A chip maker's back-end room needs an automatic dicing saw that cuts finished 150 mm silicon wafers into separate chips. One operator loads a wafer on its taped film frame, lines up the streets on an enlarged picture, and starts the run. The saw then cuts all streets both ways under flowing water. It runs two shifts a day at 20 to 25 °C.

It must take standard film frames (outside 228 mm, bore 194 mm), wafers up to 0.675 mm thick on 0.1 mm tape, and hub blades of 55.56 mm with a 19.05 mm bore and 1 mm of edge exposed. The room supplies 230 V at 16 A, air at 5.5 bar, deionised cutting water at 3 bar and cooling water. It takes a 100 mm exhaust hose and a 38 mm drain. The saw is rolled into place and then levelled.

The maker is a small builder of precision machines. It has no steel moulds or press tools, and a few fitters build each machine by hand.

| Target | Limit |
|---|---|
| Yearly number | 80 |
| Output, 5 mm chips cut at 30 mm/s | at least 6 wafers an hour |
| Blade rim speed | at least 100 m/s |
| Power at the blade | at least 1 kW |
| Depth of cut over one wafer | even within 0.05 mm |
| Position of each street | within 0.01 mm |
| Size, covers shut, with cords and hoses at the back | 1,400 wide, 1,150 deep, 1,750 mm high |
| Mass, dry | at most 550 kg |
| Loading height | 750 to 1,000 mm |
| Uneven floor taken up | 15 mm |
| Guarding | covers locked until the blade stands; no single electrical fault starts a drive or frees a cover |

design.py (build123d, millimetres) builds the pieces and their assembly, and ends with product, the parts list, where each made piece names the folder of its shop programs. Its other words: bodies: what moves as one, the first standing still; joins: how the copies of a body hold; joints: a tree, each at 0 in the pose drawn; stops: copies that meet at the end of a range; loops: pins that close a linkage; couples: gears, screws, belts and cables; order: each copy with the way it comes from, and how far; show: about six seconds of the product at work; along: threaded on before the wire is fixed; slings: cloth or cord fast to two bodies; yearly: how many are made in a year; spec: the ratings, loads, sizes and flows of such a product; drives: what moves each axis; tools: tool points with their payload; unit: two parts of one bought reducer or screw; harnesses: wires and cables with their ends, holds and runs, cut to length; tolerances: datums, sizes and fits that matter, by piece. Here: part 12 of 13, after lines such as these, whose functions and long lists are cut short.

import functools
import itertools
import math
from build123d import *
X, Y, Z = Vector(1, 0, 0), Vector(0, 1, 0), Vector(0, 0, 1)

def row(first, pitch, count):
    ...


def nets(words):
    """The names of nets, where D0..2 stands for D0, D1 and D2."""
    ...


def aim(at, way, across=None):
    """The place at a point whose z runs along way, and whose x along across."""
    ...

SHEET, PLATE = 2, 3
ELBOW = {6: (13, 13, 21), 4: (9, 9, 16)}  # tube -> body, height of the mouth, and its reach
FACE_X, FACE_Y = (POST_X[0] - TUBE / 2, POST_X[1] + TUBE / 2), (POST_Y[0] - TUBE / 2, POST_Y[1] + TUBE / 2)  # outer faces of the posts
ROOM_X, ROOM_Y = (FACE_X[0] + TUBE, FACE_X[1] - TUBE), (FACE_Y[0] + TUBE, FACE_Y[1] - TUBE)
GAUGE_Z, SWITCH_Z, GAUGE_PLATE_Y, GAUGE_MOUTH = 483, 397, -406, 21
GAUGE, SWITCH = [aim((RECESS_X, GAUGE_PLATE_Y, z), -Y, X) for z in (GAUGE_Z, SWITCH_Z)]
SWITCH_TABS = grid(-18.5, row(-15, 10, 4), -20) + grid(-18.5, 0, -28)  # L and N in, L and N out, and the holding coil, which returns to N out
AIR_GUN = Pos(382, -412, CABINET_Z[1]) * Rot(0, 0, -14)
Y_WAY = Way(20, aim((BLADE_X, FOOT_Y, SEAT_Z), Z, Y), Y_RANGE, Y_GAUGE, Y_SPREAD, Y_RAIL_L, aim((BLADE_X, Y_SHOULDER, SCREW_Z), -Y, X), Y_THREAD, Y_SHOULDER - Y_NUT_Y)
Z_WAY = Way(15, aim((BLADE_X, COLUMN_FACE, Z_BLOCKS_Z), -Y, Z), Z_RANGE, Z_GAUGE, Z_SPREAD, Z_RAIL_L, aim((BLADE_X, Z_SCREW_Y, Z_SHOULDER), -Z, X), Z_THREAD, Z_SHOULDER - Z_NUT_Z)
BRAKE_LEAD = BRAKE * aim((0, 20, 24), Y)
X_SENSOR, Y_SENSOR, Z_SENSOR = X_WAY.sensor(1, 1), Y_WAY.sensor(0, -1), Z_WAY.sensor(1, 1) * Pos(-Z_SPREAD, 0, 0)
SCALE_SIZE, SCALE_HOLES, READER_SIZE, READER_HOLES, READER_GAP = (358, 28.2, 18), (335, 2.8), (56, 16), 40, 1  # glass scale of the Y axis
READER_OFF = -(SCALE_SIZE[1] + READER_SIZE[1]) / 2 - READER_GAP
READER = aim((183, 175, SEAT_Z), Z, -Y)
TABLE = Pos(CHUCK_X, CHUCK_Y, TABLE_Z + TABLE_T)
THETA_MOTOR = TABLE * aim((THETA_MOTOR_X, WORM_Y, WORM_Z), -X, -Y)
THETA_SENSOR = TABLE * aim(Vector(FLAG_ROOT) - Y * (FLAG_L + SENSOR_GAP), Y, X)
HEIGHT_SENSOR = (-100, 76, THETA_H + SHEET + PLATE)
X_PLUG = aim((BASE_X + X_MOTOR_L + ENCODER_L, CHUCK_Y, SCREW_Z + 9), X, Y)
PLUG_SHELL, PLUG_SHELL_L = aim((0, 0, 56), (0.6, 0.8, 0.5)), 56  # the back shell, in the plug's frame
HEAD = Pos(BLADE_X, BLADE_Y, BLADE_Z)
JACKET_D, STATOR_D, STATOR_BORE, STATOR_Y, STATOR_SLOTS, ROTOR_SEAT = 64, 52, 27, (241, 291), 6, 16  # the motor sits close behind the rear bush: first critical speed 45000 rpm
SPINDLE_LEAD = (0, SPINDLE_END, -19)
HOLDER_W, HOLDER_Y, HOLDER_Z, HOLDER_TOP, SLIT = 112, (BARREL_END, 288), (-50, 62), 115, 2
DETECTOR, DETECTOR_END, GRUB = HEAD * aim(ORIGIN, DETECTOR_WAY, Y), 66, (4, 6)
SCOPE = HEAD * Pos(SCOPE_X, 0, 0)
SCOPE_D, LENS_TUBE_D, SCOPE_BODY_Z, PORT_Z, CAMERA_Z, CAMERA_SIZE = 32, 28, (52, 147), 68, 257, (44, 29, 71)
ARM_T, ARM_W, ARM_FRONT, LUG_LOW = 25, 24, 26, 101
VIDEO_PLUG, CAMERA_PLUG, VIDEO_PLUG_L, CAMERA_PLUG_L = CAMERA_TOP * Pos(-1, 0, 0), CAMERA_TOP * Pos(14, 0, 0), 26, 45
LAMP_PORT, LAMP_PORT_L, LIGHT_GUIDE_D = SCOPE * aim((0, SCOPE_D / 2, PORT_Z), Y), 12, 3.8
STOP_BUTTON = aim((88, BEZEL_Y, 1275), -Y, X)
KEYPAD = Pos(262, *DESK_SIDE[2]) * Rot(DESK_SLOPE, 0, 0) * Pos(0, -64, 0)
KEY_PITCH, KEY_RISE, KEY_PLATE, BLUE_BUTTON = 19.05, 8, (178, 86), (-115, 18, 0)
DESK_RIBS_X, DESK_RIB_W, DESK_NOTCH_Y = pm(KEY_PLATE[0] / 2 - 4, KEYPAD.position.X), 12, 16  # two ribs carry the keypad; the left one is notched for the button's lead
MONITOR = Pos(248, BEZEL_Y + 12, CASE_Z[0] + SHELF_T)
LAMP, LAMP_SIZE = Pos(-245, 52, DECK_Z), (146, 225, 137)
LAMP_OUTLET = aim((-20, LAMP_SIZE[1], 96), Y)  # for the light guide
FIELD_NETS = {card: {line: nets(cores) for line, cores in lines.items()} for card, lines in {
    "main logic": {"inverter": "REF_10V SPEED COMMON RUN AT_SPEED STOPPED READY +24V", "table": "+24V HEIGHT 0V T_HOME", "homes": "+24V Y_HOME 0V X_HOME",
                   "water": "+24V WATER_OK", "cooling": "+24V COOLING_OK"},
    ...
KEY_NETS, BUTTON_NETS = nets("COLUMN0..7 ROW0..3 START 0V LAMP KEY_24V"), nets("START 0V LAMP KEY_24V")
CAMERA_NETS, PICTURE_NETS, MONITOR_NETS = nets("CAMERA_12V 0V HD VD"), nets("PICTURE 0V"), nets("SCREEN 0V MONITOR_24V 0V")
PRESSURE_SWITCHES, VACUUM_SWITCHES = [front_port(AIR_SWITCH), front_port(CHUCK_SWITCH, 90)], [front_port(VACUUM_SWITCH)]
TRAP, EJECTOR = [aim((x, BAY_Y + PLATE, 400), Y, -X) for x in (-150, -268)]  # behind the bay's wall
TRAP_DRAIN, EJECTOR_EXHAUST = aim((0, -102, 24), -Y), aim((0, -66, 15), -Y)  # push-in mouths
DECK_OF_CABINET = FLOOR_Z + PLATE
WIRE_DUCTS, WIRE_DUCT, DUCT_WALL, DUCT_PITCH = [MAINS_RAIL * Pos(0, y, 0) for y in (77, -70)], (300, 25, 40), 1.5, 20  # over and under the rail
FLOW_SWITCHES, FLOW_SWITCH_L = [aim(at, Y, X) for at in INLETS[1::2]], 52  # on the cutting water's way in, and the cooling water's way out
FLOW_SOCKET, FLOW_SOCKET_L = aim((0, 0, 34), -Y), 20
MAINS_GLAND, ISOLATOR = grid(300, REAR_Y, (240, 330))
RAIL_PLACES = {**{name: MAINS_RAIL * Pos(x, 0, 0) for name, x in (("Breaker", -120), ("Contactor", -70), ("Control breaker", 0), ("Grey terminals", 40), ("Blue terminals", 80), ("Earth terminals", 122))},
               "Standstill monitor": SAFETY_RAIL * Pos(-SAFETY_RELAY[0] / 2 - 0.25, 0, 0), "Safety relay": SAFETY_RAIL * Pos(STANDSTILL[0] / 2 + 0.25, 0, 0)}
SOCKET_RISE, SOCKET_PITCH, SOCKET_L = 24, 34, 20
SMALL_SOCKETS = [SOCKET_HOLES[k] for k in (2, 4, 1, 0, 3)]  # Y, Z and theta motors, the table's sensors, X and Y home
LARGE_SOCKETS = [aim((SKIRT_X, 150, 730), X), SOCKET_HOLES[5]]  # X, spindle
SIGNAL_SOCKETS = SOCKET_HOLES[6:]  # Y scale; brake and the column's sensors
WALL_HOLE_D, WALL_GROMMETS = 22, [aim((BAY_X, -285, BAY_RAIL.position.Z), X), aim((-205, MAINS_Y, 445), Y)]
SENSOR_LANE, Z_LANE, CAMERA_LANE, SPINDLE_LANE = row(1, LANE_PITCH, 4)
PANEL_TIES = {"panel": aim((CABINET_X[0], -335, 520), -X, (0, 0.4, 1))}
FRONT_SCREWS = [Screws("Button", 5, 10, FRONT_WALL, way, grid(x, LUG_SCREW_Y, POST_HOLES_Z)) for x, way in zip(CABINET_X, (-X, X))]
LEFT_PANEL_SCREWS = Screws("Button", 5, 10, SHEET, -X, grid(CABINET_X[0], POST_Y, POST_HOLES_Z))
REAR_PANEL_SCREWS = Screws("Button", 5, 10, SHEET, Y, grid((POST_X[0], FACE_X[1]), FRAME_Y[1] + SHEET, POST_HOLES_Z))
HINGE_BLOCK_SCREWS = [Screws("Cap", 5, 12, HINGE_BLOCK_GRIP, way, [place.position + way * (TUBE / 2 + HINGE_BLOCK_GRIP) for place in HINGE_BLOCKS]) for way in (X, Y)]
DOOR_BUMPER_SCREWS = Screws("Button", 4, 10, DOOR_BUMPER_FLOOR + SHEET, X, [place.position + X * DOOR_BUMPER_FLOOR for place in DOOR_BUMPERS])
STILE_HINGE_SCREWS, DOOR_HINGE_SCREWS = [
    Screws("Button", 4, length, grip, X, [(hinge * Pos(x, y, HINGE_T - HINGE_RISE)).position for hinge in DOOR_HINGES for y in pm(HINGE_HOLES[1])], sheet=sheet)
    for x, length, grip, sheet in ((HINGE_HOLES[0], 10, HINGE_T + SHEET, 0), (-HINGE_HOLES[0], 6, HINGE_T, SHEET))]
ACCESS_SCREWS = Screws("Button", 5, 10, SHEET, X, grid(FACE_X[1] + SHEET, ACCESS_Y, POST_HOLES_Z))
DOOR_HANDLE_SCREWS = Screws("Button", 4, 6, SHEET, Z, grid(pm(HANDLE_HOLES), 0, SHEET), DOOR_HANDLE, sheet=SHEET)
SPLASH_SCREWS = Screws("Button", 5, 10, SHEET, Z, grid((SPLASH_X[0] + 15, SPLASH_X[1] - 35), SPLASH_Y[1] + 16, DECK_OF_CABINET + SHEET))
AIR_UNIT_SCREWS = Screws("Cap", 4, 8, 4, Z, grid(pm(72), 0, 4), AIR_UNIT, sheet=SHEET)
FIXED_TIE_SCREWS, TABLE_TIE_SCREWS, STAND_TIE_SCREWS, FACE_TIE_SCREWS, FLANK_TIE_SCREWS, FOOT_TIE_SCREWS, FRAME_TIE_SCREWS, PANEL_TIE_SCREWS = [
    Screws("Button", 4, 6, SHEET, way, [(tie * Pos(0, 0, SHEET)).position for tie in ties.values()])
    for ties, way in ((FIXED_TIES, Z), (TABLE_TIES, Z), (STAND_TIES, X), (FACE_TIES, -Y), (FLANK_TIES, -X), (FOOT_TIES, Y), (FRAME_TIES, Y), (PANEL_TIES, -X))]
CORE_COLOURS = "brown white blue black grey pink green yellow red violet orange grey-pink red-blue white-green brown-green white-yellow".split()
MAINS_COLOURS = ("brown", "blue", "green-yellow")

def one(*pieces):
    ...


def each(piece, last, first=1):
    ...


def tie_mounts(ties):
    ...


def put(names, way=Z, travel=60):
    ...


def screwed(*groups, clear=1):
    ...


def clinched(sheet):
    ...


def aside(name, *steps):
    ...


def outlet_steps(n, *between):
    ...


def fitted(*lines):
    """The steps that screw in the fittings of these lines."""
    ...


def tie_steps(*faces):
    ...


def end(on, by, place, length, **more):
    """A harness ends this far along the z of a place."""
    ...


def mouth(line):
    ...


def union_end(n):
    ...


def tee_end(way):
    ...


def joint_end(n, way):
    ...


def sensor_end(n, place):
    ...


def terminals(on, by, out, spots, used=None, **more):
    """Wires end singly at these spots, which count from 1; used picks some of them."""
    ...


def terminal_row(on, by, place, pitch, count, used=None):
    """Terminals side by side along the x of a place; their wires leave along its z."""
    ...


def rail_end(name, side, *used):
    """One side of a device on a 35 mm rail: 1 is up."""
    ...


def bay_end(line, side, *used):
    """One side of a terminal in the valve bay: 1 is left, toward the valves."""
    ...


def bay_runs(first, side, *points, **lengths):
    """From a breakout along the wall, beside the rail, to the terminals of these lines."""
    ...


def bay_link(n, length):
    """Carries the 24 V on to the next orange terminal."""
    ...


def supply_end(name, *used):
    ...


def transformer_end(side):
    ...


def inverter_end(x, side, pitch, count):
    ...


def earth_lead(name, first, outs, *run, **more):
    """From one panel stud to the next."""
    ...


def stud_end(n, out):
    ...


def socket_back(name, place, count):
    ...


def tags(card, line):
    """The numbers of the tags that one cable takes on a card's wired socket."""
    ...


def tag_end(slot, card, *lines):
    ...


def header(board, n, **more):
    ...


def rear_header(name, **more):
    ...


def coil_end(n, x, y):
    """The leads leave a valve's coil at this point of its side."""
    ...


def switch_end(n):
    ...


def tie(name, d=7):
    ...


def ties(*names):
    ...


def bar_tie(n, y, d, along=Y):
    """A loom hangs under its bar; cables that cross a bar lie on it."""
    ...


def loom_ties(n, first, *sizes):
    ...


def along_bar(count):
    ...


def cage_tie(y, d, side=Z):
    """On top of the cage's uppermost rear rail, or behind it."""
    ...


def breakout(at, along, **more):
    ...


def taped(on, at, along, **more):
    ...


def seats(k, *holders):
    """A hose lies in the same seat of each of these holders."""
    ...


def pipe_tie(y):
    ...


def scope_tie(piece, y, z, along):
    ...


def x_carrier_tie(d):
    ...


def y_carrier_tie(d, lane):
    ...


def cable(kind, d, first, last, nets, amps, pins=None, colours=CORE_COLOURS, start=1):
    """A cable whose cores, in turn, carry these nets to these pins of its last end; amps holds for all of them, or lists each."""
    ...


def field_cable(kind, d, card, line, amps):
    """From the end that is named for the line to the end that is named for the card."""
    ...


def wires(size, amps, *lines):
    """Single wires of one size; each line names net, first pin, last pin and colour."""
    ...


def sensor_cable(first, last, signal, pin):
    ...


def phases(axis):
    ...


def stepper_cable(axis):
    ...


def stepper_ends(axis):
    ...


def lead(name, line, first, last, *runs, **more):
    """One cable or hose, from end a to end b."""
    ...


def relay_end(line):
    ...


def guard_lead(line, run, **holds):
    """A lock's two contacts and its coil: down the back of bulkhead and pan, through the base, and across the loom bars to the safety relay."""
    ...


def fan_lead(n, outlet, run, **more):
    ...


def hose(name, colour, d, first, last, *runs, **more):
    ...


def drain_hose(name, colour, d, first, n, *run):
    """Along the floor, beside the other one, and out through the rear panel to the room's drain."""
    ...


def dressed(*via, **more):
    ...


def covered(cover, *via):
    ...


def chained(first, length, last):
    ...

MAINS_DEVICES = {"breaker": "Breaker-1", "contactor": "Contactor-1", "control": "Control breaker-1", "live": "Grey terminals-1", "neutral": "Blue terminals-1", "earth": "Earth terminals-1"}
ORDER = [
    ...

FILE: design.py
    # cabinet covers
    *[put(each("Standoff", last, first), way) for first, last, way in ((1, 4, -X), (5, 6, Y))], put(each("Hinge block", 2), X), *screwed(*HINGE_BLOCK_SCREWS),
    aside("left panel", put("Left panel"), *outlet_steps(1), put("Blanking plug", -X), put(tie_mounts(PANEL_TIES), -X), *screwed(PANEL_TIE_SCREWS)),
    put("@left panel", -X), *screwed(LEFT_PANEL_SCREWS), put(each("Duct lid", 2), Y, 20), put("Splash wall", Y, 260), *screwed(SPLASH_SCREWS),
    aside("rear panel", put("Rear panel"), put("Panel stud-3", -Y), *clinched("Rear panel"), put([*each("Bulkhead union", 7, 4), *one("Isolator", "Mains gland", "Air unit")], Y),
          put([*each("Union nut", 7, 4), *one("Gland nut", "Panel nut")], -Y), *screwed(AIR_UNIT_SCREWS), *fitted("shop air", "filtered air", "rear air"),
          put([*each("Flow switch", 2), *each("Deck grommet", 6, 4)], Y), *tie_steps("rear panel")),
    put("@rear panel", Y), *screwed(REAR_PANEL_SCREWS), put("Access plate", X), *screwed(ACCESS_SCREWS), put("Door stile", X), put(each("Door bumper", 2), X), *screwed(DOOR_BUMPER_SCREWS),
    aside("door", put("Side door"), *clinched("Side door"), put("Handle-1", X), *[put([f"Door hinge leaf-{n}", f"Door hinge flap-{n}"], X) for n in (1, 2)], *screwed(DOOR_HINGE_SCREWS, DOOR_HANDLE_SCREWS)),
    put("@door", X), *screwed(STILE_HINGE_SCREWS),
    put("Front cover", -Y), *screwed(*FRONT_SCREWS), put("Air gun"),
]
X_CHAIN_L, Y_CHAIN_L, Y_HOSE_L = 529, 376, 362  # between the holds at their two ends
STEPPER_CABLE, SIGNAL_CABLE, SENSOR_CABLE = "4x0.5 screened chain cable", "6x0.14 screened cable", "4x0.14 screened cable"
X_NETS, X_AMPS, SCALE_NETS = nets("X_M+ X_M- +5V 0V X_ENC_A X_ENC_B"), (4.2, 4.2, 0.1, 0.1, 0.02, 0.02), nets("+5V 0V Y_DATA+ Y_DATA- Y_CLOCK+ Y_CLOCK-")
PHASE_AMPS = {"Y": 2.8, "Z": 3, "T": 1.7}
MAINS_PINS = {"breaker": ((1, 2), (1, 2)), "contactor": ((1, 2), (1, 2)), "control": ((1, 2), (1, 2)),  # the terminals in use, above and below; those of one block are bridged
              "live": ((2, 3, 4), (3, 4)), "neutral": ((2, 3, 4), (2, 3, 4)), "earth": ((2, 3, 4, 5), (2, 3, 4))}
DUCT_SIDES = (("top", "over", 1), ("foot", "under", -1))
MAINS_ENDS = {f"{device}_{side}": rail_end(name, way, *MAINS_PINS[device][n]) for device, name in MAINS_DEVICES.items() for n, (side, _, way) in enumerate(DUCT_SIDES)}
DROPS_X = {device: RAIL_PLACES[name[:-2]].position.X for device, name in MAINS_DEVICES.items()}
DUCT_HOLDS = {f"{duct} {device}": breakout(place.position + (x, WIRE_DUCT[2] / 2, 0), X) for (_, duct, _), place in zip(DUCT_SIDES, WIRE_DUCTS) for device, x in DROPS_X.items()}
DUCT_RUNS = [{"via": [f"{duct} {a}", round(DROPS_X[a] - DROPS_X[b]), f"{duct} {b}"], "in": f"Wire duct-{n}"}
             for n, (_, duct, _) in enumerate(DUCT_SIDES, 1) for a, b in itertools.pairwise(DROPS_X)]
ISOLATOR_IN, ISOLATOR_OUT = [terminal_row("Isolator-1", "ferrule", aim(Vector(ISOLATOR) + (0, -28, side * 10.5), side * Z, Y), 9, 2) for side in (-1, 1)]
BAY_NETS, FLOWS = FIELD_NETS["power logic"]["bay"], ("water", "cooling")
# the valve bay's terminals in use, by their height; the others are spare
BAY_LINES = {"minus_1": 408, "air_ok": 400, "plus_1": 376, "ejector": 368, "cutting": 360, "plus_2": 352,
             "plus_3": 288, "blow_off": 272, "holding": 264, "chuck_ok": 256, "plus_4": 248, "vacuum_ok": 240, "minus_2": 224}
BAY_SIGNALS, BAY_LANE = ("ejector", "cutting", "blow_off", "holding", "air_ok", "chuck_ok", "vacuum_ok"), 32
RELAY_PINS = {"standstill": range(1, 5), "inverter": range(5, 8), "guards": range(8, 13), "lid": range(14, 20), "hood": range(20, 26)}  # above; its two power contacts, in series, lie below
# the ribbon is folded down beside its plug, bellies out before the cards, rolls under and comes up behind itself
RIBBON_LOOP = ((414, -57.5, 441.4), (439, -79, 359), (422, -85, 328), (427, -65, 355), (416, -96, 355))
HARNESSES = [
    lead("X motor cable", cable("grey 12x0.5 screened cable", 12, "a", "b", X_NETS, X_AMPS),
         end("X encoder-1", "M23 12", X_PLUG * PLUG_SHELL, PLUG_SHELL_L, drawn="X motor plug-1"), end("Large socket-1", "M23 12", LARGE_SOCKETS[0], SOCKET_L),
         ["a", 515, (720, -75, 795), (725, 40, 750), (620, 140, 725), "b"]),
    lead("Y motor cable", cable("4x0.5 screened cable", 5, "a", "b", phases("Y"), PHASE_AMPS["Y"]), end("Y motor-1", "lead", Y_WAY.motor * aim((0, 0, -42), (1, 0.5, 0)), 28),
         end("Small socket-1", "M12 4", SMALL_SOCKETS[0], SOCKET_L), ["a", 202, (120, 438, 737), "b"], after="X carrier-1"),
    lead("Z motor cable", cable(STEPPER_CABLE, 5, "a", "b", phases("Z"), PHASE_AMPS["Z"]),
         end("Z motor-1", "lead", Z_WAY.motor * aim((42, 0, -50), (0.3, 1, 0)), 0), end("Small socket-2", "M12 4", SMALL_SOCKETS[1], SOCKET_L),
         ["a", 92, (60, 66, 1495), "stand", 280, (30, 64, 1370), (-62, 72, 1340), "z top", 155, "z upper", 164, "z lower", 280, (-110, 230, 865), (-175, 215, 825), "moving"],
         chained("moving", Y_CHAIN_L, "z lane"), ["z lane", 100, "b"],
         after="Y carrier-1", holds={**ties("stand", "z top", "z upper", "z lower", "z lane"), "moving": y_carrier_tie(5, Z_LANE)}),
    lead("Spindle cable", cable("4x0.75 screened chain cable", 7, "a", "b", ("U", "V", "W", "PE"), 4.5, (1, 2, 4, 3), ("brown", "black", "grey", "green-yellow")),
         end("Stator winding-1", "lead", HEAD * aim((0, STATOR_Y[1], SPINDLE_LEAD[2]), Y), 12), end("Large socket-2", "M23 6", LARGE_SOCKETS[1], SOCKET_L, fitted_in_place=True),
         ["a", 37, "gland", 305, (-60, 215, 870), (-130, 205, 828), "moving"], chained("moving", Y_CHAIN_L, "spindle lane"), ["spindle lane", 76, "b"], after="Y carrier-1",
         holds={"gland": {"by": "Spindle gland-1", "at": (HEAD * Pos(SPINDLE_LEAD)).position + Y * 10, "along": Y}, "moving": y_carrier_tie(7, SPINDLE_LANE), **ties("spindle lane")}),
    {"name": "Table lines", "after": "X chain-1",
     "ends": {"motor": end("Theta motor-1", "lead", THETA_MOTOR * aim((0, 0, -40), X), 21.15), "gland": mouth("gland"), "home": sensor_end(4, THETA_SENSOR),
              "height": end("Height sensor-1", "screw", TABLE * aim(Vector(HEIGHT_SENSOR) + Z * 16, Y), 7), "trap": mouth("trap in"),
              "drive": end("Small socket-3", "M12 4", SMALL_SOCKETS[2], SOCKET_L, keyed="T-coded"), "inputs": end("Small socket-4", "M12 4", SMALL_SOCKETS[3], SOCKET_L, fitted_in_place=True)},
     "holds": {**ties("table", "vacuum", "front rail 1", "front rail 2"), "moving": x_carrier_tie(9), "x chain": tie("x chain", 9)},
     "runs": [["motor", 260, (42, -200, 794), (54, -255, 772), (56, -280, 740), (20, -282, 710), "moving"],
              ["gland", 85, (-100, -232, 781), (-85, -247, 783), "table"], ["home", 80, (-101, -259, 808), (-88, -252, 787), "table"],
              ["height", 400, (-188, -62, 863), (-160, -60, 858), (-154, -60, 842), (-156, -72, 824), (-171, -100, 814), (-171, -225, 805), (-130, -254, 788), "table"],
              ["table", 170, (-10, -250, 780), (18, -270, 750), (10, -282, 715), "moving"], chained("moving", X_CHAIN_L, "x chain"),
              ["x chain", 135, "drive"], ["x chain", 150, "inputs"],
              ["x chain", 253, (55, -364, 700), "vacuum", 253, (203, -329, 705), (220, -310, 660), (195, -298, 590), "front rail 1", 221, "front rail 2",
               290, (-170, -270, 552), (-183, -205, 520), "trap"]],
     "cables": [cable("4x0.25 screened chain cable", 4.5, "motor", "drive", phases("T"), PHASE_AMPS["T"]), sensor_cable("home", "inputs", "T_HOME", 4), sensor_cable("height", "inputs", "HEIGHT", 2),
                {"kind": "red PU hose 4x2.5", "d": 4, "from": "gland", "to": "trap"}]},
    {"name": "Home leads", "after": "Scale housing-1",
     "ends": {"x": sensor_end(1, X_SENSOR), "y": sensor_end(2, Y_SENSOR), "inputs": end("Small socket-5", "M12 4", SMALL_SOCKETS[4], SOCKET_L, keyed="A-coded")},
     "holds": ties("homes 1", "homes 2"),
     "runs": [["x", 199, (200, 40, 742), (203, 110, 712), "homes 1"], ["y", 145, (200, 50, 744), (208, 110, 715), "homes 1"], ["homes 1", 141, "homes 2", 122, (203, 375, 710), "inputs"]],
     "cables": [sensor_cable("x", "inputs", "X_HOME", 4), sensor_cable("y", "inputs", "Y_HOME", 2)]},

    {"name": "Column signals", "after": "Scale housing-1",
     "ends": {"reader": end("Scale reader-1", "lead", READER * aim((0, READER_OFF, SCALE_SIZE[2] / 2), -X), READER_SIZE[0] / 2), "home": sensor_end(3, Z_SENSOR),
              "brake": end("Brake-1", "lead", BRAKE_LEAD, 0), "detector": end("Breakage detector-1", "M5 3", DETECTOR, DETECTOR_END),
              "scale": end("Signal socket-1", "M12 8", SIGNAL_SOCKETS[0], SOCKET_L, keyed="pins on the cable"),
              "inputs": end("Signal socket-2", "M12 8", SIGNAL_SOCKETS[1], SOCKET_L, fitted_in_place=True)},
     "holds": {**ties("foot 1", "foot 2", "face", "sensors"), "pipe 1": pipe_tie(65), "pipe 2": pipe_tie(185), "moving": y_carrier_tie(9, SENSOR_LANE), "sensor lane": tie("sensor lane", 9)},
     "runs": [["reader", 125, (157, 250, 753), (135, 277, 769), "foot 1", 181, "foot 2", 220, (-170, 265, 785), (-195, 210, 812), "moving"],
              ["detector", 248, (82, -240, 1030), (30, -255, 1045), (-25, -245, 1012), "pipe 1", 122, "pipe 2", 265, (-32, -20, 1008), (-50, 10, 1012), (-85, 40, 1015), (-85, 120, 1030), "sensors"],
              ["home", 175, (-112, 80, 1090), (-90, 135, 1040), "sensors"], ["brake", 105, (10, 67, 1055), (5, 74, 1015), "face", 145, (-72, 80, 1003), (-76, 125, 1015), "sensors"],
              ["sensors", 330, (-85, 170, 920), (-125, 240, 858), (-185, 228, 835), "moving"], chained("moving", Y_CHAIN_L, "sensor lane"),
              ["sensor lane", 130, (-225, 290, 722), "scale"], ["sensor lane", 105, "inputs"]],
     "cables": [cable("6x0.14 screened chain cable", 4.5, "reader", "scale", SCALE_NETS, 0.15),
                sensor_cable("home", "inputs", "Z_HOME", 4), sensor_cable("detector", "inputs", "BLADE", 2),
                cable("2x0.25 chain cable", 3.5, "brake", "inputs", ("BRAKE+", "BRAKE-"), 0.25, (5, 6))]},
    # cabinet
    {"name": "Mains cord", "after": "@left panel",
     "ends": {"wall": {"by": "open", "at": (MAINS_GLAND[0], 550, 30), "out": Z}, "cord": breakout(Vector(MAINS_GLAND) - Y * 40, Y, by="strip"), "isolator": ISOLATOR_IN, "frame": stud_end(1, Y)},
     "holds": {"gland": breakout(Vector(MAINS_GLAND) + Y * 8, Y, by="Mains gland-1")},
     "runs": [["wall", 270, (300, 548, 170), (300, 525, 228), "gland", 48, "cord"], dressed("cord", 107, (300, 400, 245), (300, 408, 280), (300, 436, 295), "isolator", cover="sleeve"),
              dressed("cord", 207, (295, 398, 236), (235, 400, 225), (240, 405, 190), (300, 385, 178), "frame")],
     "cables": [cable("3x2.5 mains cable", 11, "wall", "cord", ("L", "N", "PE"), (11, 11, 0), colours=MAINS_COLOURS)],
     "wires": wires("2.5 mm2", 11, "L cord.1 isolator.1 brown", "N cord.2 isolator.2 blue", "PE cord.3 frame.1 green-yellow")},
    {"name": "Mains wiring", "after": "Monitor-1",
     "ends": {**MAINS_ENDS, "coil_top": rail_end("Contactor-1", 1, 3, 4), "coil_foot": rail_end("Contactor-1", -1, 3, 4), "isolator_out": ISOLATOR_OUT,
              "switch": terminals("Mains switch-1", "spade 6.3", -X, [(SWITCH * Pos(at)).position for at in SWITCH_TABS]),
              "stop": terminal_row("Stop body-1", "ferrule", STOP_BUTTON * aim((0, 0, -44), -Z, X), 9, 2), "primary": transformer_end(1),
              "relay": rail_end("Safety relay-1", -1, 24, 25),
              "lamp": end("Lamp box-1", "lead", LAMP * aim((-45, LAMP_SIZE[1], 60), Y), 0), "lamp_cord": breakout((-175, 288, 356), X, by="strip"),
              **{name.lower(): supply_end(name, 1, 2, 3) for name in ("Logic", "Valve", "Motor")}, "frame": stud_end(2, -X), "base": stud_end(3, -X)},
     "holds": {**DUCT_HOLDS, **ties("ac 1", "ac 2", "ac 3", "left rail", "shelf left"),
               "floor 1": tie("floor 1", 12), "floor 2": tie("floor 2", 10), "floor 3": tie("floor 3", 10), "cage 0": cage_tie(38, 6), "cage 1": cage_tie(135, 10), "cage 2": cage_tie(265, 10)},
     "runs": [*DUCT_RUNS, dressed("frame", 242, (168, 345, 178), (180, 302, 330), (160, 290, 346), "under breaker"),
              dressed("isolator_out", 321, (300, 436, 390), (200, 300, 491), (165, 292, 495), "over breaker", cover="sleeve"),
              dressed("base", 365, (280, 302, 705), (255, 312, 706), (240, 332, 690), (225, 325, 520), (185, 296, 501), (160, 296, 501), "over breaker"),
              ["stop", 275, (90, -80, 1268), (125, -20, 1215), (138, 35, 1190), (158, 68, 1185), "shelf left", 738, (225, 70, 1192), (242, 72, 1165), (243, 76, 900), (243, 78, 600), (225, 98, 535),
               "cage 1"], covered("sleeve", "cage 1", 131, "cage 2", 141, (208, 298, 520), (180, 290, 502), (160, 282, 499), "over breaker"),
              covered("sleeve", "relay", 645, (335, -165, 215), (352, -190, 215), (352, -190, 400), (270, -135, 520), (232, -80, 552), (222, -15, 548), "cage 0", 100, "cage 1"),
              dressed("over breaker", 31, "breaker_top"), dressed("over contactor", 37, (81, 292, 491), "contactor_top"), dressed("over contactor", 37, (59, 292, 491), "coil_top"),
              dressed("over control", 31, "control_top"), dressed("over live", 51, "live_top"), dressed("over neutral", 51, "neutral_top"), dressed("over earth", 52, "earth_top"),
              dressed("under breaker", 24, "breaker_foot"), dressed("under contactor", 30, (81, 292, 356), "contactor_foot"), dressed("under contactor", 30, (59, 292, 356), "coil_foot"),
              dressed("under control", 23, "control_foot"), dressed("under live", 44, "live_foot"), dressed("under neutral", 44, "neutral_foot"), dressed("under earth", 45, "earth_foot"),
              dressed("over earth", 223, (-165, 294, 495), (-165, 298, 352), "under earth"),
              dressed("over earth", 184, (-185, 286, 499), (-205, 295, 450), (-205, 252, 445), "ac 1", 125, "ac 2", 130, "ac 3", 77, (128, 248, 445), "motor"),
              dressed("ac 1", 72, (-132, 248, 445), "logic"), dressed("ac 2", 76, (-2, 248, 445), "valve"),
              dressed("under earth", 324, (-180, 284, 342), (-255, 284, 300), (-275, 250, 184), "floor 1", 190, "floor 2", 174, (-275, -120, 181), "floor 3",
                      387, (-320, -215, 184), (-367, -235, 205), (-367, -300, 340), (-375, -345, 397), (-376, -384.4, 397), "switch", cover="sleeve"),
              dressed("floor 1", 294, (-270, 150, 195), (-190, 125, 320), (-150, 85, 331), "primary", cover="sleeve"),
              ["lamp", 452, (-300, 320, 929), (-345, 335, 912), (-360, 330, 868), (-360, 330, 690), "left rail", 335, (-352, 322, 470), (-322, 300, 400), (-260, 288, 364), "lamp_cord"],
              dressed("lamp_cord", 54, "under earth")],
     "cables": [cable("3x0.75 mains cable", 6.4, "lamp", "lamp_cord", ("L4", "N4", "PE"), (0.7, 0.7, 0), colours=MAINS_COLOURS),
                cable("2x0.75 mains cable", 5.6, "stop", "coil_top", ("L4", "COIL"), 0.1, (3, 4))],
     "wires": [*wires("2.5 mm2", 11, "L1 isolator_out.1 breaker_top.1 black", "N1 isolator_out.2 breaker_top.2 blue", "L2 breaker_foot.1 switch.1 black", "N2 breaker_foot.2 switch.2 blue",
                      "L3 switch.3 contactor_top.1 black", "N3 switch.4 contactor_top.2 blue", "PE earth_foot.3 frame.1 green-yellow", "PE earth_top.5 base.1 green-yellow"),
               *wires("2.5 mm2", 7, "L5 contactor_foot.1 primary.1 black", "N5 contactor_foot.2 primary.2 blue", "PE earth_foot.4 primary.3 green-yellow"),
               *wires("2.5 mm2", 4, "L3 contactor_top.1 control_top.1 black", "N3 contactor_top.2 control_top.2 blue"),
               *wires("0.75 mm2", 4, "L4 control_foot.1 live_foot.3 red", "N4 control_foot.2 neutral_foot.2 blue"),
               *wires("0.75 mm2", 2, "L4 live_top.2 coil_top.3 red", "L6 coil_foot.3 relay.24 red", "L8 relay.25 motor.1 red", "N4 neutral_top.2 motor.2 blue", "PE earth_top.2 motor.3 green-yellow"),
               *wires("0.75 mm2", 0.1, "COIL coil_top.4 switch.5 red"),
               *wires("0.75 mm2", 0.7, "L4 live_top.3 valve.1 red", "N4 neutral_top.3 valve.2 blue", "PE earth_top.3 valve.3 green-yellow",
                      "L4 live_top.4 logic.1 red", "N4 neutral_top.4 logic.2 blue", "PE earth_top.4 logic.3 green-yellow", "N4 coil_foot.4 neutral_foot.3 blue",
                      "L4 lamp_cord.1 live_foot.4 brown", "N4 lamp_cord.2 neutral_foot.4 blue", "PE lamp_cord.3 earth_foot.2 green-yellow")]},
    earth_lead("Gauge plate earth", 1, (X, X), 182, (-262, -398, 440), (-262, -385, 335), (-278, -368, 320), after="@gauges"),
    earth_lead("Rear panel earth", 3, (X, Y), 134, (285, 452, 198), (310, 425, 195), (340, 445, 198), after="@left panel"),
    lead("Inverter feed", cable("3x2.5 mains cable", 9, "a", "b", ("L7", "N7", "PE"), (7, 7, 0), colours=MAINS_COLOURS), transformer_end(-1), inverter_end(-28, -1, 9, 3),
         ["a", 305, (-148, -55, 322), (-120, -92, 240), (-65, -102, 185), "floor 4", 225, (45, -205, 186), (95, -252, 198), "b"], holds={"floor 4": tie("floor 4", 9)}, after="@power"),
    {"name": "Supply wiring", "after": "@cage",
     "ends": {"logic": supply_end("Logic", *range(4, 10)), "valve": supply_end("Valve", 6, 7), "five": rear_header("5 V"), "twenty_four": rear_header("24 V")},
     "holds": {"dc 1": tie("dc 1", 10), "dc 2": tie("dc 2", 12)},
     "runs": [dressed("logic", 118, (-174, 236, 435), (-160, 234, 468), (-130, 255, 468), "dc 1", 130, "dc 2", 315, (50, 250, 466), (80, 190, 400), (150, 132, 291), "five", cover="ties"),
              dressed("valve", 114, (-44, 238, 435), (-30, 236, 466), (0, 250, 468), "dc 2"), dressed("dc 2", 232, (55, 252, 468), (100, 200, 440), (165, 168, 391), "twenty_four", cover="twisted")],
     "wires": [*wires("2.5 mm2", 3, *[line for n in range(3) for line in (f"+5V logic.{7 + n} five.{1 + n} red", f"0V logic.{4 + n} five.{4 + n} black")]),
               *wires("2.5 mm2", 4.5, "+24V valve.7 twenty_four.1 orange", "0V valve.6 twenty_four.2 black")]},
    {"name": "Motor supply wiring", "after": "@cage", "ends": {"a": supply_end("Motor", 5, 6, 7), "b": rear_header("36 V")},
     "runs": [dressed("a", 142, (90, 240, 428), (115, 222, 428), (165, 224, 402), (178, 234, 401), "b", cover="twisted")],
     "wires": [*wires("1.5 mm2", 9.7, "+36V a.7 b.1 violet"), *wires("1.5 mm2", 4.9, "0V a.5 b.2 black", "0V a.6 b.3 black")]},
    fan_lead(1, aim((27, -60, 18), -Y), ["a", 150, (215, -7, 218), (185, -7, 262), "b"]), fan_lead(2, aim((27, -60, 18), -Y), ["a", 150, (215, 112, 218), (185, 95, 262), "b"]),
    fan_lead(3, aim((27, -60, 18), -Y), ["a", 150, (215, 234, 218), (185, 217, 262), "b"]),
    fan_lead(4, aim((-60, 40, 18), -X), ["a", 135, (182, -335, 198), (205, -300, 178), "chassis", 185, (205, -165, 176), "flange",
                                         315, (58, -148, 190), (52, -130, 222), (85, -95, 240), (170, -45, 262), (182, -22, 286), "b"],
             holds={name: taped("Power chassis-1", (x, y, DECK_OF_CABINET + SHEET + 1.5), along) for name, x, y, along in (("chassis", 220, -240, Y), ("flange", 100, -150, -X))}),
    {"name": "Motor loom", "after": "@right deck",
     "ends": {"inverter": inverter_end(22, -1, 9, 4), "spindle": socket_back("Large socket-2", LARGE_SOCKETS[1], 4), "standstill": rail_end("Standstill monitor-1", -1, 1, 2, 3),
              **stepper_ends("Z"), **stepper_ends("T")},
     "holds": {**loom_ties(2, -205, 11, 11, 11, 7, 11), **ties("bay side"), "left": bar_tie(1, 335, 11, X), "left hole": breakout((-198, 330, 680), Z)},
     "runs": [["inverter", 368, (150, -285, 205), (85, -305, 200), (32, -268, 265), (20, -262, 340), "bay side", 165, (25, -263, 485), (55, -245, 520), *along_bar(5),
               230, (50, 328, 528), (-20, 335, 540), "left", 210, (-170, 326, 548), (-197, 330, 600), "left hole", 240, (-200, 336, 730), (-178, 385, 762), (-156, 434, 746), "spindle"],
              ["T", 465, (180, -336, 722), (214, -316, 690), (208, -296, 600), (150, -285, 505), (80, -255, 512), "bar 1"], ["bar 3", 275, (70, 100, 512), (110, 165, 470), (165, 185, 464), "T card"],
              ["Z card", 220, (165, 248, 466), (105, 218, 490), (68, 238, 514), "bar 5"], ["left hole", 228, (-203, 338, 725), (-195, 385, 754), (-187, 433, 742), "Z"],
              ["inverter", 210, (165, -250, 200), (205, -178, 200), "standstill"]],
     "cables": [cable("4x0.75 screened cable", 7, "inverter", "spindle", ("U", "V", "W", "PE"), (4.5, 4.5, 4.5, 0), (1, 2, 4, 3), ("brown", "black", "grey", "green-yellow")),
                cable("3x0.75 screened cable", 6, "inverter", "standstill", "UVW", 0.01, colours=("brown", "black", "grey")), stepper_cable("Z"), stepper_cable("T")]},
    {"name": "Short motor loom", "after": "@right deck",
     "ends": {"X": socket_back("Large socket-1", LARGE_SOCKETS[0], 6), "X card": tag_end("X", "servo"), **stepper_ends("Y")},
     "holds": {"cage": cage_tie(202, 12, -X), "hole": breakout((244, 314, 680), Z)},
     "runs": [["X card", 330, (180, 72, 460), (175, 110, 495), (203, 165, 512), "cage", 250, (208, 250, 522), (218, 295, 555), (238, 312, 610), "hole", 290, (255, 295, 730), (305, 195, 734), (355, 152, 730), "X"],
              ["Y card", 325, (178, 208, 466), (165, 160, 484), (190, 150, 508), "cage"], ["hole", 315, (258, 322, 728), (335, 345, 734), (378, 392, 718), (345, 429, 714), "Y"]],
     "cables": [cable("6x0.75 screened cable", 8, "X", "X card", X_NETS, X_AMPS, tags("servo", "motor")), stepper_cable("Y")]},
    {"name": "Front signal loom", "after": "X carrier-1",
     "ends": {"main logic": tag_end("main logic", "main logic", "inverter", "table"), "power logic": tag_end("power logic", "power logic", "bay"),
              "inverter": inverter_end(0, 1, 4, 8), "table": socket_back("Small socket-4", SMALL_SOCKETS[3], 4), "bay": breakout(WALL_GROMMETS[0].position - X * 36, X, by="strip"),
              **{line: bay_end(line, -1) for line in (*BAY_SIGNALS, "plus_2", "minus_2")},
              "plus_1": bay_end("plus_1", -1, 2), "plus_3": bay_end("plus_3", -1, 2), "minus_1": bay_end("minus_1", -1, 1, 2)},
     "holds": loom_ties(3, -205, 13, 9),
     "runs": [["inverter", 195, (135, -268, 460), (135, -240, 515), *along_bar(2), 180, (138, -45, 514), (150, -5, 475), (180, 7, 458), "power logic"],
              ["table", 370, (185, -306, 716), (214, -302, 685), (215, -285, 590), (175, -268, 525), (140, -235, 522), "bar 1"],
              ["bay", 355, (15, -285, 315), (52, -286, 345), (72, -285, 450), (120, -252, 515), "bar 1"], ["bar 1", 205, (138, -155, 512), (150, -100, 470), (180, -77, 458), "main logic"],
              *bay_runs("bay", -1, (-46, -280, 319), minus_1=124, air_ok=116, plus_1=96, ejector=87, cutting=80, plus_2=74),
              *bay_runs("bay", -1, (-46, -280, 311), plus_3=67, blow_off=80, holding=87, chuck_ok=94, vacuum_ok=108, minus_2=124)],
     "cables": [field_cable("8x0.14 screened cable", 5.4, "main logic", "inverter", 0.02), field_cable(SENSOR_CABLE, 4.5, "main logic", "table", 0.05),
                field_cable("grey 10x0.5 cable", 8.3, "power logic", "bay", (1.7, 0.05, *4 * (0.4,), *3 * (0.01,)))],
     "wires": [*wires("0.5 mm2", 1.7, "+24V bay.1 plus_1.2 brown", "+24V plus_2.1 plus_3.2 orange", "0V bay.2 minus_1.2 white", "0V minus_1.1 minus_2.1 blue"),
               *wires("0.5 mm2", 0.4, *[f"{BAY_NETS[n]} bay.{n + 1} {line}.1 {CORE_COLOURS[n]}" for n, line in enumerate(BAY_SIGNALS, 2)])]},
    {"name": "Rear signal loom", "after": "X carrier-1",
     "ends": {"main logic": tag_end("main logic", "main logic", "homes"), "power logic": tag_end("power logic", "power logic", "column"), "Y card": tag_end("Y", "stepper", "scale"),
              "homes": socket_back("Small socket-5", SMALL_SOCKETS[4], 4), "scale": socket_back("Signal socket-1", SIGNAL_SOCKETS[0], 6), "column": socket_back("Signal socket-2", SIGNAL_SOCKETS[1], 6)},
     "holds": {**loom_ties(3, 75, 10, 10, 12), "left": bar_tie(1, 355, 9, X), "hole": breakout((-212, 332, 680), Z)},
     "runs": [["main logic", 215, (180, -75, 472), (158, -45, 492), (142, 20, 520), *along_bar(3), 290, (128, 345, 519), (100, 362, 528), (65, 362, 540), (-20, 355, 540), "left",
               225, (-175, 348, 545), (-210, 334, 600), "hole", 228, (-212, 338, 730), (-235, 385, 760), (-256, 435, 745), "scale"],
              ["hole", 222, (-210, 340, 725), (-218, 385, 756), (-223, 434, 744), "column"], ["power logic", 155, (178, 7, 473), (142, 18, 500), (136, 45, 522), "bar 1"],
              ["Y card", 190, (178, 218, 454), (142, 238, 490), (135, 280, 522), "bar 3"],
              ["bar 3", 445, (150, 338, 528), (215, 335, 570), (236, 326, 680), (255, 338, 722), (320, 358, 720), (345, 385, 715), "homes"]],
     "cables": [field_cable(SENSOR_CABLE, 4.5, "main logic", "homes", 0.05), field_cable(SIGNAL_CABLE, 5, "power logic", "column", 0.25),
                cable(SIGNAL_CABLE, 5, "scale", "Y card", SCALE_NETS, 0.15, tags("stepper", "scale"))]},
    guard_lead("lid", ["lid", 160, (-267, 21, 904), (-267, 23, 868), (-250, 16, 842), "low", 450, (-165, 12, 750), (-158, 6, 680), (-160, -2, 580), (-162, -45, 542), (-150, -130, 537), "left",
                       247, "right", 285, (220, -150, 525), (285, -160, 450), "relay"], low=(-200, 812, X - Z)),
    guard_lead("hood", ["hood", 290, (230, 29, 1032), (230, 31, 938), (230, 22, 850), (215, 13, 818), "first", 141, "second", 141, "third",
                        440, (-130, 12, 795), (-148, 4, 735), (-150, 2, 680), (-150, -6, 580), (-150, -45, 542), (-142, -112, 537), "left", 247, "right", 320, (240, -130, 528), (315, -158, 450), "relay"],
               first=(190, 812, X), second=(50, 812, X), third=(-90, 812, X)),
    lead("Guard signal lead", cable("5x0.34 cable", 5, "a", "b", FIELD_NETS["power logic"]["guards"], (0.7, 0.7, 0.01, 0.01, 0.01), tags("power logic", "guards"), start=RELAY_PINS["guards"][0]),
         relay_end("guards"), tag_end("power logic", "power logic", "guards"), ["a", 375, (255, -158, 430), (175, -125, 490), (158, -60, 496), (158, -10, 492), (180, 7, 486), "b"], after="@right deck"),
    lead("Torque-off lead", cable("3x0.34 cable", 4.2, "a", "b", nets("STO_A STO_B STO_COMMON"), 0.02, RELAY_PINS["inverter"]),
         inverter_end(34, 1, 4, 3), relay_end("inverter"), ["a", 220, (180, -250, 420), (235, -178, 420), "b"], after="@power"),
    {"name": "Standstill links", "after": "@power", "ends": {"a": rail_end("Standstill monitor-1", 1), "b": relay_end("standstill")}, "runs": [dressed("a", 72, (213, -160, 392), (234, -160, 392), "b")],
     "wires": wires("0.5 mm2", 0.1, "+24V a.1 b.1 orange", "0V a.2 b.2 blue", "STILL_A a.3 b.3 white", "STILL_B a.4 b.4 grey")},
    {"name": "Flow switch leads", "after": "@left panel",
     "ends": {"main logic": tag_end("main logic", "main logic", *FLOWS),
              **{line: end(f"Flow switch-{n}", "M8 3", place * FLOW_SOCKET, FLOW_SOCKET_L, fitted_in_place=True, after="@rear panel", keyed=f"{colour} sleeve")
                 for n, (line, place, colour) in enumerate(zip(FLOWS, FLOW_SWITCHES, ("red", "green")), 1)}},
     "holds": {**ties("rear panel"), "left": bar_tie(1, 275, 6, X), "middle": bar_tie(2, 55, 6, X), "right": bar_tie(3, -45, 6, X)},
     "runs": [["water", 190, (-215, 505, 335), (-180, 463, 310), "rear panel"], ["cooling", 190, (-145, 505, 335), (-180, 463, 310), "rear panel"],
              ["rear panel", 325, (-180, 400, 490), (-178, 345, 526), (-155, 288, 534), "left", 305, "middle", 140, "right", 115, (170, -70, 520), "main logic"]],
     "cables": [field_cable("2x0.14 cable", 3.2, "main logic", line, 0.01) for line in FLOWS]},
    {"name": "Air and water leads", "after": "Hose tee-1",
     "ends": {"air": coil_end(1, 15, -10), "water": coil_end(2, 8, 16), "switch": switch_end(1),
              "plus_1": bay_end("plus_1", 1, 1, 2), **{line: bay_end(line, 1) for line in ("plus_2", "ejector", "cutting", "air_ok")}},
     "holds": {"tie": breakout((-122, -284, 340), Y)},
     "runs": [covered("twisted", "air", 90, (-150, -316, 340), (-126, -304, 340), "tie"),
              covered("twisted", "water", 75, (-152, -317, 330), (-127, -304, 336), "tie"),
              ["switch", 150, (-174, -360, 375), (-160, -350, 340), (-128, -312, 340), "tie"],
              *bay_runs("tie", 1, (-123, -268, 341), air_ok=88, plus_1=66, ejector=58, cutting=52, plus_2=46)],
     "wires": [*wires("AWG22", 0.4, "+24V air.1 plus_1.1 black", "EJECTOR air.2 ejector.1 black", "+24V water.1 plus_2.1 black", "WATER water.2 cutting.1 black"),
               *wires("0.5 mm2", 0.01, "+24V switch.2 plus_1.2 red", "AIR_OK switch.1 air_ok.1 white")]},
    {"name": "Vacuum leads", "after": "Hose tee-1",
     "ends": {"blow": coil_end(3, -15, 0), "hold": coil_end(4, -15, 0), "switch": switch_end(2), "sensor": end("Vacuum switch-1", "lead", VACUUM_SWITCHES[0] * aim((0, 0, 26), Y), 33),
              **{line: bay_end(line, 1, 1, 2) for line in ("plus_3", "plus_4")}, **{line: bay_end(line, 1) for line in ("blow_off", "holding", "chuck_ok", "vacuum_ok", "minus_2")}},
     "holds": {"tie": breakout((-124, -284, 274), Y), "coils": breakout((-212, -320, 247), X)},
     "runs": [covered("twisted", "blow", 34, (-224, -320, 234), "coils"), covered("twisted", "hold", 80, (-230, -318, 202), (-228, -322, 238), "coils"),
              covered("twisted", "coils", 115, (-170, -318, 262), (-132, -304, 274), "tie"),
              ["switch", 140, (-155, -362, 230), (-146, -350, 262), (-132, -306, 272), "tie"],
              covered("sleeve", "sensor", 200, (-238, -322, 320), (-190, -338, 322), (-150, -336, 308), (-141, -316, 282), "tie"),
              *bay_runs("tie", 1, plus_3=46, blow_off=42, holding=44), *bay_runs("tie", 1, (-122, -254, 274), chuck_ok=61, plus_4=68, vacuum_ok=77, minus_2=93)],
     "wires": [*wires("AWG22", 0.4, "+24V blow.1 plus_3.1 black", "BLOW blow.2 blow_off.1 black", "+24V hold.1 plus_3.2 black", "HOLD hold.2 holding.1 black"),
               *wires("0.5 mm2", 0.01, "+24V switch.1 plus_4.1 brown", "CHUCK_OK switch.2 chuck_ok.1 white"),
               *wires("AWG24", 0.03, "+24V sensor.1 plus_4.2 brown", "0V sensor.2 minus_2.1 blue", "VACUUM_OK sensor.3 vacuum_ok.1 black")]},
    bay_link(1, 34),
    bay_link(3, 50),
    lead("Key ribbon", {"kind": "grey ribbon 40-way", "from": "a", "to": "b", "amps": 0.05}, header("Main logic card", 3, exit=Y), header("Backplane", 9, exit=X, after="Cage left side-1"),
         dressed("a", 396, *RIBBON_LOOP, (290, -96, 355), "b"), after="Door catch-1"),
    # console and camera
    {"name": "Console lines", "after": "@right deck",
     "ends": {"keys": header("Key board", 1, fitted_in_place=True), "cage": rear_header("console", fitted_in_place=True), "video": header("Video card", 2, fitted_in_place=True),
              "monitor": end("Monitor-1", "KK 4", MONITOR * aim((88, 200, 14), Y), 0, row=X, after="Monitor-1"),
              "light": end("Lamp port-1", "SMA", LAMP_PORT, LAMP_PORT_L), "lamp": end("Lamp box-1", "SMA", LAMP * LAMP_OUTLET, LAMP_PORT_L, after="Lamp box-1"),
              "camera": end("Camera-1", "push-pull", CAMERA_PLUG, CAMERA_PLUG_L, drawn="Camera plug-1"), "picture": end("Camera-1", "BNC", VIDEO_PLUG, VIDEO_PLUG_L, drawn="Video plug-1")},
     "holds": {"shelf right": tie("shelf right", 10), "chassis": taped("Monitor-1", (325, 15, 1207.5), (1, 2, 0), after="Monitor-1"),
               **{f"tube {n}": scope_tie("Lens tube", LENS_TUBE_D / 2 + 4.5, z, -Z) for n, z in enumerate((226, 174), 1)},
               **{f"over arm {n}": taped("Scope arm-1", SCOPE.position + (0, y, HOLDER_TOP + ARM_T + 3.5), Y) for n, y in enumerate(row(65, 70, 3), 1)},
               **{f"under arm {n}": taped("Scope arm-1", SCOPE.position + (0, y, HOLDER_TOP - LIGHT_GUIDE_D / 2), Y) for n, y in enumerate((155, 212), 1)},
               "over elbow": scope_tie("Scope arm", 243, HOLDER_TOP + ARM_T + 3.7, Y), "under elbow": scope_tie("Scope arm", 239, HOLDER_TOP - LIGHT_GUIDE_D / 2, Y),
               "scope": tie("scope", 9), "moving": y_carrier_tie(11, CAMERA_LANE), "camera lane": tie("camera lane", 9),
               "left": bar_tie(1, 295, 7, X), "middle": bar_tie(2, 115, 7, X), "right": bar_tie(3, 55, 7, X), "cage top": cage_tie(-5, 12)},
     "runs": [["keys", 290, (262, -174, 1166), (262, -158, 1184), (262, -145, 1200), (255, -112, 1210), (235, -60, 1210), (290, -30, 1208), "chassis", 148, (340, 48, 1207), (350, 85, 1196), (334, 106, 1188), "shelf right",
               762, (272, 80, 1194), (252, 70, 1165), (252, 66, 900), (250, 64, 600), (228, 40, 540), "cage top", 305, (205, -38, 522), (192, -48, 440), (178, -52, 320), "cage"],
              ["monitor", 80, (342, 85, 1188), (332, 106, 1186), "shelf right"],
              ["picture", 248, (-95, -230, 1328), (-72, -212, 1328), (-62, -203, 1290), (-96, -212, 1210), "tube 1"], ["camera", 228, (-72, -216, 1337), (-58, -202, 1300), (-96, -212, 1210), "tube 1"],
              ["tube 1", 52, "tube 2", 66, "over arm 1", 70, "over arm 2", 70, "over arm 3", 38, "over elbow", 302, (-100, 110, 1090), (-88, 200, 1060), "scope"],
              ["light", 126, "under arm 1", 57, "under arm 2", 27, "under elbow", 285, (-100, 110, 1062), (-88, 200, 1040), "scope"],
              ["scope", 265, (-85, 240, 900), (-130, 250, 850), (-162, 215, 822), "moving"], chained("moving", Y_CHAIN_L, "camera lane"),
              ["camera lane", 425, (-180, 300, 716), (-225, 316, 742), (-268, 335, 780), (-280, 360, 840), (-280, 365, 868), (-274, 355, 940), "lamp"],
              ["camera lane", 335, (-178, 295, 712), (-205, 320, 690), (-200, 316, 600), (-165, 298, 544), "left", 275, "middle", 102, "right", 120, (185, 45, 538), (212, 20, 531), "cage top"],
              covered("black braid", "cage top", 385, (228, -28, 534), (290, -25, 538), (350, -24, 500), (398, -24, 410), (392, -20, 340), (378, -22, 316), "video")],
     "cables": [cable("16x0.14 cable", 6.4, "keys", "cage", KEY_NETS, 0.03), cable("4x0.14 screened robot cable", 4.4, "camera", "video", CAMERA_NETS, 0.15),
                cable("yellow coax", 3, "picture", "video", PICTURE_NETS, 0.02, (5, 6)), cable("coax", 3, "monitor", "video", MONITOR_NETS[:2], 0.02, (7, 8)),
                cable("2x0.34 cable", 4, "monitor", "video", MONITOR_NETS[2:], 1.3, (9, 10), start=3), {"kind": "black fibre light guide", "d": LIGHT_GUIDE_D, "from": "lamp", "to": "light"}]},
    {"name": "Button lead", "after": "Key board-1",
     "ends": {"a": terminal_row("Button body-1", "solder", KEYPAD * Pos(BLUE_BUTTON) * aim((0, 0, -22), -Z, X), 3, 4), "b": header("Key board", 2)},
     "runs": [["a", 90, *[(KEYPAD * Pos(at)).position for at in ((-108, DESK_NOTCH_Y, -36), (-85, DESK_NOTCH_Y, -37), (-62, 22, -34))], "b"]],
     "wires": wires("AWG26", 0.03, *[f"{net} a.{n} b.{n} {colour}" for n, (net, colour) in enumerate(zip(BUTTON_NETS, CORE_COLOURS), 1)])},
    # air
    hose("Filter hose", "black", 6, mouth("filtered air"), mouth("rear air"), ["a", 155, "b"]),
    hose("Air supply hose", "black", 6, union_end(4), tee_end(Z),
         ["a", 460, (-275, 390, 270), (-310, 320, 450), "rail rear", 270, "rail front", 490, (-270, -160, 520), (-90, -180, 505), (-38, -246, 498), (-30, -305, 470), "b"],
         holds=seats(2, "rail rear", "rail front"), after="Hose tee-1"),
    hose("Branch hose", "black", 6, tee_end(X), joint_end(1, -Z), ["a", 62, "b"], after="Hose tee-1"),
    hose("Manifold hose", "black", 6, joint_end(1, Z), mouth("air in"), ["a", 160, (-168, -316, 512), (-158, -280, 508), "b"], after="Hose tee-1"),
    hose("Spindle air hose", "black", 6, tee_end(-Z), mouth("spindle air"),
         ["a", 680, (-62, -332, 355), (-22, -345, 360), (-14, -325, 460), (-24, -246, 500), (-85, -165, 515), (-265, -148, 528), "rail front", 270, "rail rear",
          343, (-285, 250, 533), (-225, 290, 590), (-214, 286, 680), "base"],
         chained("base", Y_HOSE_L, "carrier"), ["carrier", 450, (-185, 245, 822), (-110, 250, 850), (-59, 232, 895), (-5, 215, 955), "b"],
         holds=seats(3, "rail front", "rail rear", "base", "carrier"), after="Hose holder-4"),
    hose("Purge hose", "clear", 4, mouth("purge"), mouth("shroud"), ["a", 55, "b"], after="@microscope"),
    hose("Ejector loop", "green", 4, mouth("ejector needle"), mouth("ejector return"), ["a", 125, (-258, -312, 410), (-250, -312, 393), "b"], after="Hose tee-1"),
    hose("Blow-off loop", "green", 4, mouth("blow needle"), mouth("blow return"), ["a", 155, (-222, -305, 378), (-228, -306, 335), (-212, -301, 295), "b"], after="Hose tee-1"),
    hose("Gun loop", "green", 4, mouth("gun needle"), mouth("gun return"), ["a", 90, (-124, -300, 385), "b"], after="Hose tee-1"),
    hose("Ejector hose", "black", 6, mouth("air out"), mouth("ejector air"), ["a", 315, (-285, -290, 390), (-280, -285, 470), (-272, -246, 494), (-269, -185, 470), "b"], after="Hose tee-1"),

    hose("Gun feed hose", "green", 6, mouth("gun air"), union_end(2),
         ["a", 690, (-105, -316, 335), (-40, -305, 335), (-18, -290, 440), (-22, -246, 484), (-90, -172, 492), (-280, -172, 512), "rail front", 270, "rail rear",
          400, (-310, 300, 518), (-255, 410, 515), (-205, 443, 550), "rear rail 1", 246, "rear rail 2", 246, "rear rail 3", 175, (405, 442, 560), (419, 425, 570), (419, 405, 598), "b"],
         holds={**seats(1, "rail front", "rail rear"), **ties("rear rail 1", "rear rail 2", "rear rail 3")}, after="Ledge-1"),
    hose("Air gun hose", "green", 6, end("Air gun-1", "fitting", AIR_GUN * aim((0, 0, 8), X), 98), mouth("gun"),
         ["a", 870, (550, -440, 600), (583, -430, 490), (555, -420, 376), (505, -418, 415), (482, -416, 520), (462, -395, 635), (436, -290, 650), "ledge", 498, "b"], holds=ties("ledge")),
    # vacuum
    hose("Vacuum hose", "red", 6, mouth("ejector vacuum"), mouth("vacuum in"),
         ["a", 530, (-290, -178, 450), (-288, -246, 486), (-305, -290, 440), (-315, -290, 260), (-280, -282, 198), "b"], after="Hose tee-1"),
    hose("Trap hose", "black", 6, mouth("chuck line"), mouth("trap out"), ["a", 455, (-122, -338, 290), (-115, -340, 440), (-110, -250, 492), (-115, -200, 465), "b"], after="Hose tee-1"),
    drain_hose("Trap drain hose", "clear", 6, end("Water trap-1", "fitting", TRAP * TRAP_DRAIN, 0), 0, 290, (-175, -212, 235), (-275, -160, 205)),  # the trap empties whenever the vacuum is let go
    drain_hose("Ejector exhaust hose", "black", 8, end("Vacuum ejector-1", "fitting", EJECTOR * EJECTOR_EXHAUST, 0), 1, 255, (-275, -215, 250), (-298, -155, 205)),
    hose("Gauge hose", "clear", 4, mouth("gauge line"), end("Gauge fitting-1", "fitting", GAUGE * aim((0, 0, -SHEET - GAUGE_MOUTH), X), ELBOW[4][2]),
         ["a", 235, (-85, -285, 220), (-78, -335, 195), (-110, -375, 176), "floor", 175, (-250, -372, 178), (-292, -358, 210), "post", 268, (-285, -372, 360), (-268, -383, 455), "b"],
         holds={"floor": taped("Floor-1", (-170, -378, DECK_OF_CABINET + 2), -X), "post": taped("Corner post-1", (ROOM_X[0] + 2, FACE_Y[0] + 10, 250), Z)}, after="Gauge plate-1"),
    # water
    hose("Water supply hose", "red", 6, union_end(5), joint_end(2, -Z),
         ["a", 485, (-250, 385, 255), (-325, 320, 430), "rail rear", 270, "rail front", 640, (-290, -182, 502), (-95, -186, 482), (-34, -246, 480), (-14, -310, 440), (0, -352, 365), "b"],
         holds=seats(0, "rail rear", "rail front"), after="Hose tee-1"),
    hose("Water inlet hose", "pink", 6, joint_end(2, Z), mouth("water in"), ["a", 130, (-115, -345, 320), "b"], after="Hose tee-1"),
    hose("Water outlet hose", "red", 6, mouth("water out"), union_end(1), ["a", 205, (-282, -305, 300), (-290, -358, 290), (-320, -376, 284), "b"], after="Left panel-1"),
    hose("Water hose", "yellow", 6, mouth("side"), mouth("deck"), ["a", 226, "panel", 226, (-418, -270, 625), "skirt", 335, "b"], holds=ties("panel", "skirt")),
    hose("Meter hose", "red", 6, union_end(3), mouth("meter in"), ["a", 120, (-352, 120, 746), "b"], after="@left deck"),
    hose("Cutting water hose", "red", 6, mouth("meter out"), mouth("holder"),
         ["a", 360, (-370, 195, 805), (-320, 280, 762), (-272, 304, 738), (-247, 278, 708), "base"], chained("base", Y_HOSE_L, "carrier"),
         ["carrier", 340, (-222, 222, 826), (-160, 238, 842), (-100, 190, 878), "water", 175, (-70, 40, 900), (-60, 2, 940), "b"],
         holds={**seats(0, "base", "carrier"), **ties("water")}, after="Hose holder-4"),
    hose("Front nozzle hose", "clear", 4, mouth("splitter left"), mouth("front nozzle"), ["a", 100, (-47, -276, 973), "b"], after="Guard pivot-1"),
    hose("Flap hose", "clear", 4, mouth("splitter right"), mouth("flap"), ["a", 260, (5, -212, 1036), (60, -212, 1025), (105, -218, 985), (100, -233, 952), "b"], after="Guard pivot-1"),
    hose("Cooling feed hose", "green", 6, union_end(6), mouth("cooling in"), ["a", 570, (-190, 400, 270), (-215, 362, 480), (-222, 322, 560), (-222, 290, 680), "base"],
         chained("base", Y_HOSE_L, "carrier"), ["carrier", 430, (-190, 255, 818), (-110, 255, 835), (-59, 236, 870), (-20, 205, 915), "b"], holds=seats(2, "base", "carrier"), after="Hose holder-4"),
    hose("Cooling return hose", "red", 6, union_end(7), mouth("cooling out"), ["a", 595, (-160, 390, 265), (-230, 364, 480), (-235, 322, 560), (-233, 286, 680), "base"],
         chained("base", Y_HOSE_L, "carrier"), ["carrier", 505, (-200, 270, 812), (-110, 262, 820), (-59, 238, 845), (20, 215, 900), "b"], holds=seats(1, "base", "carrier"), after="Hose holder-4"),
]
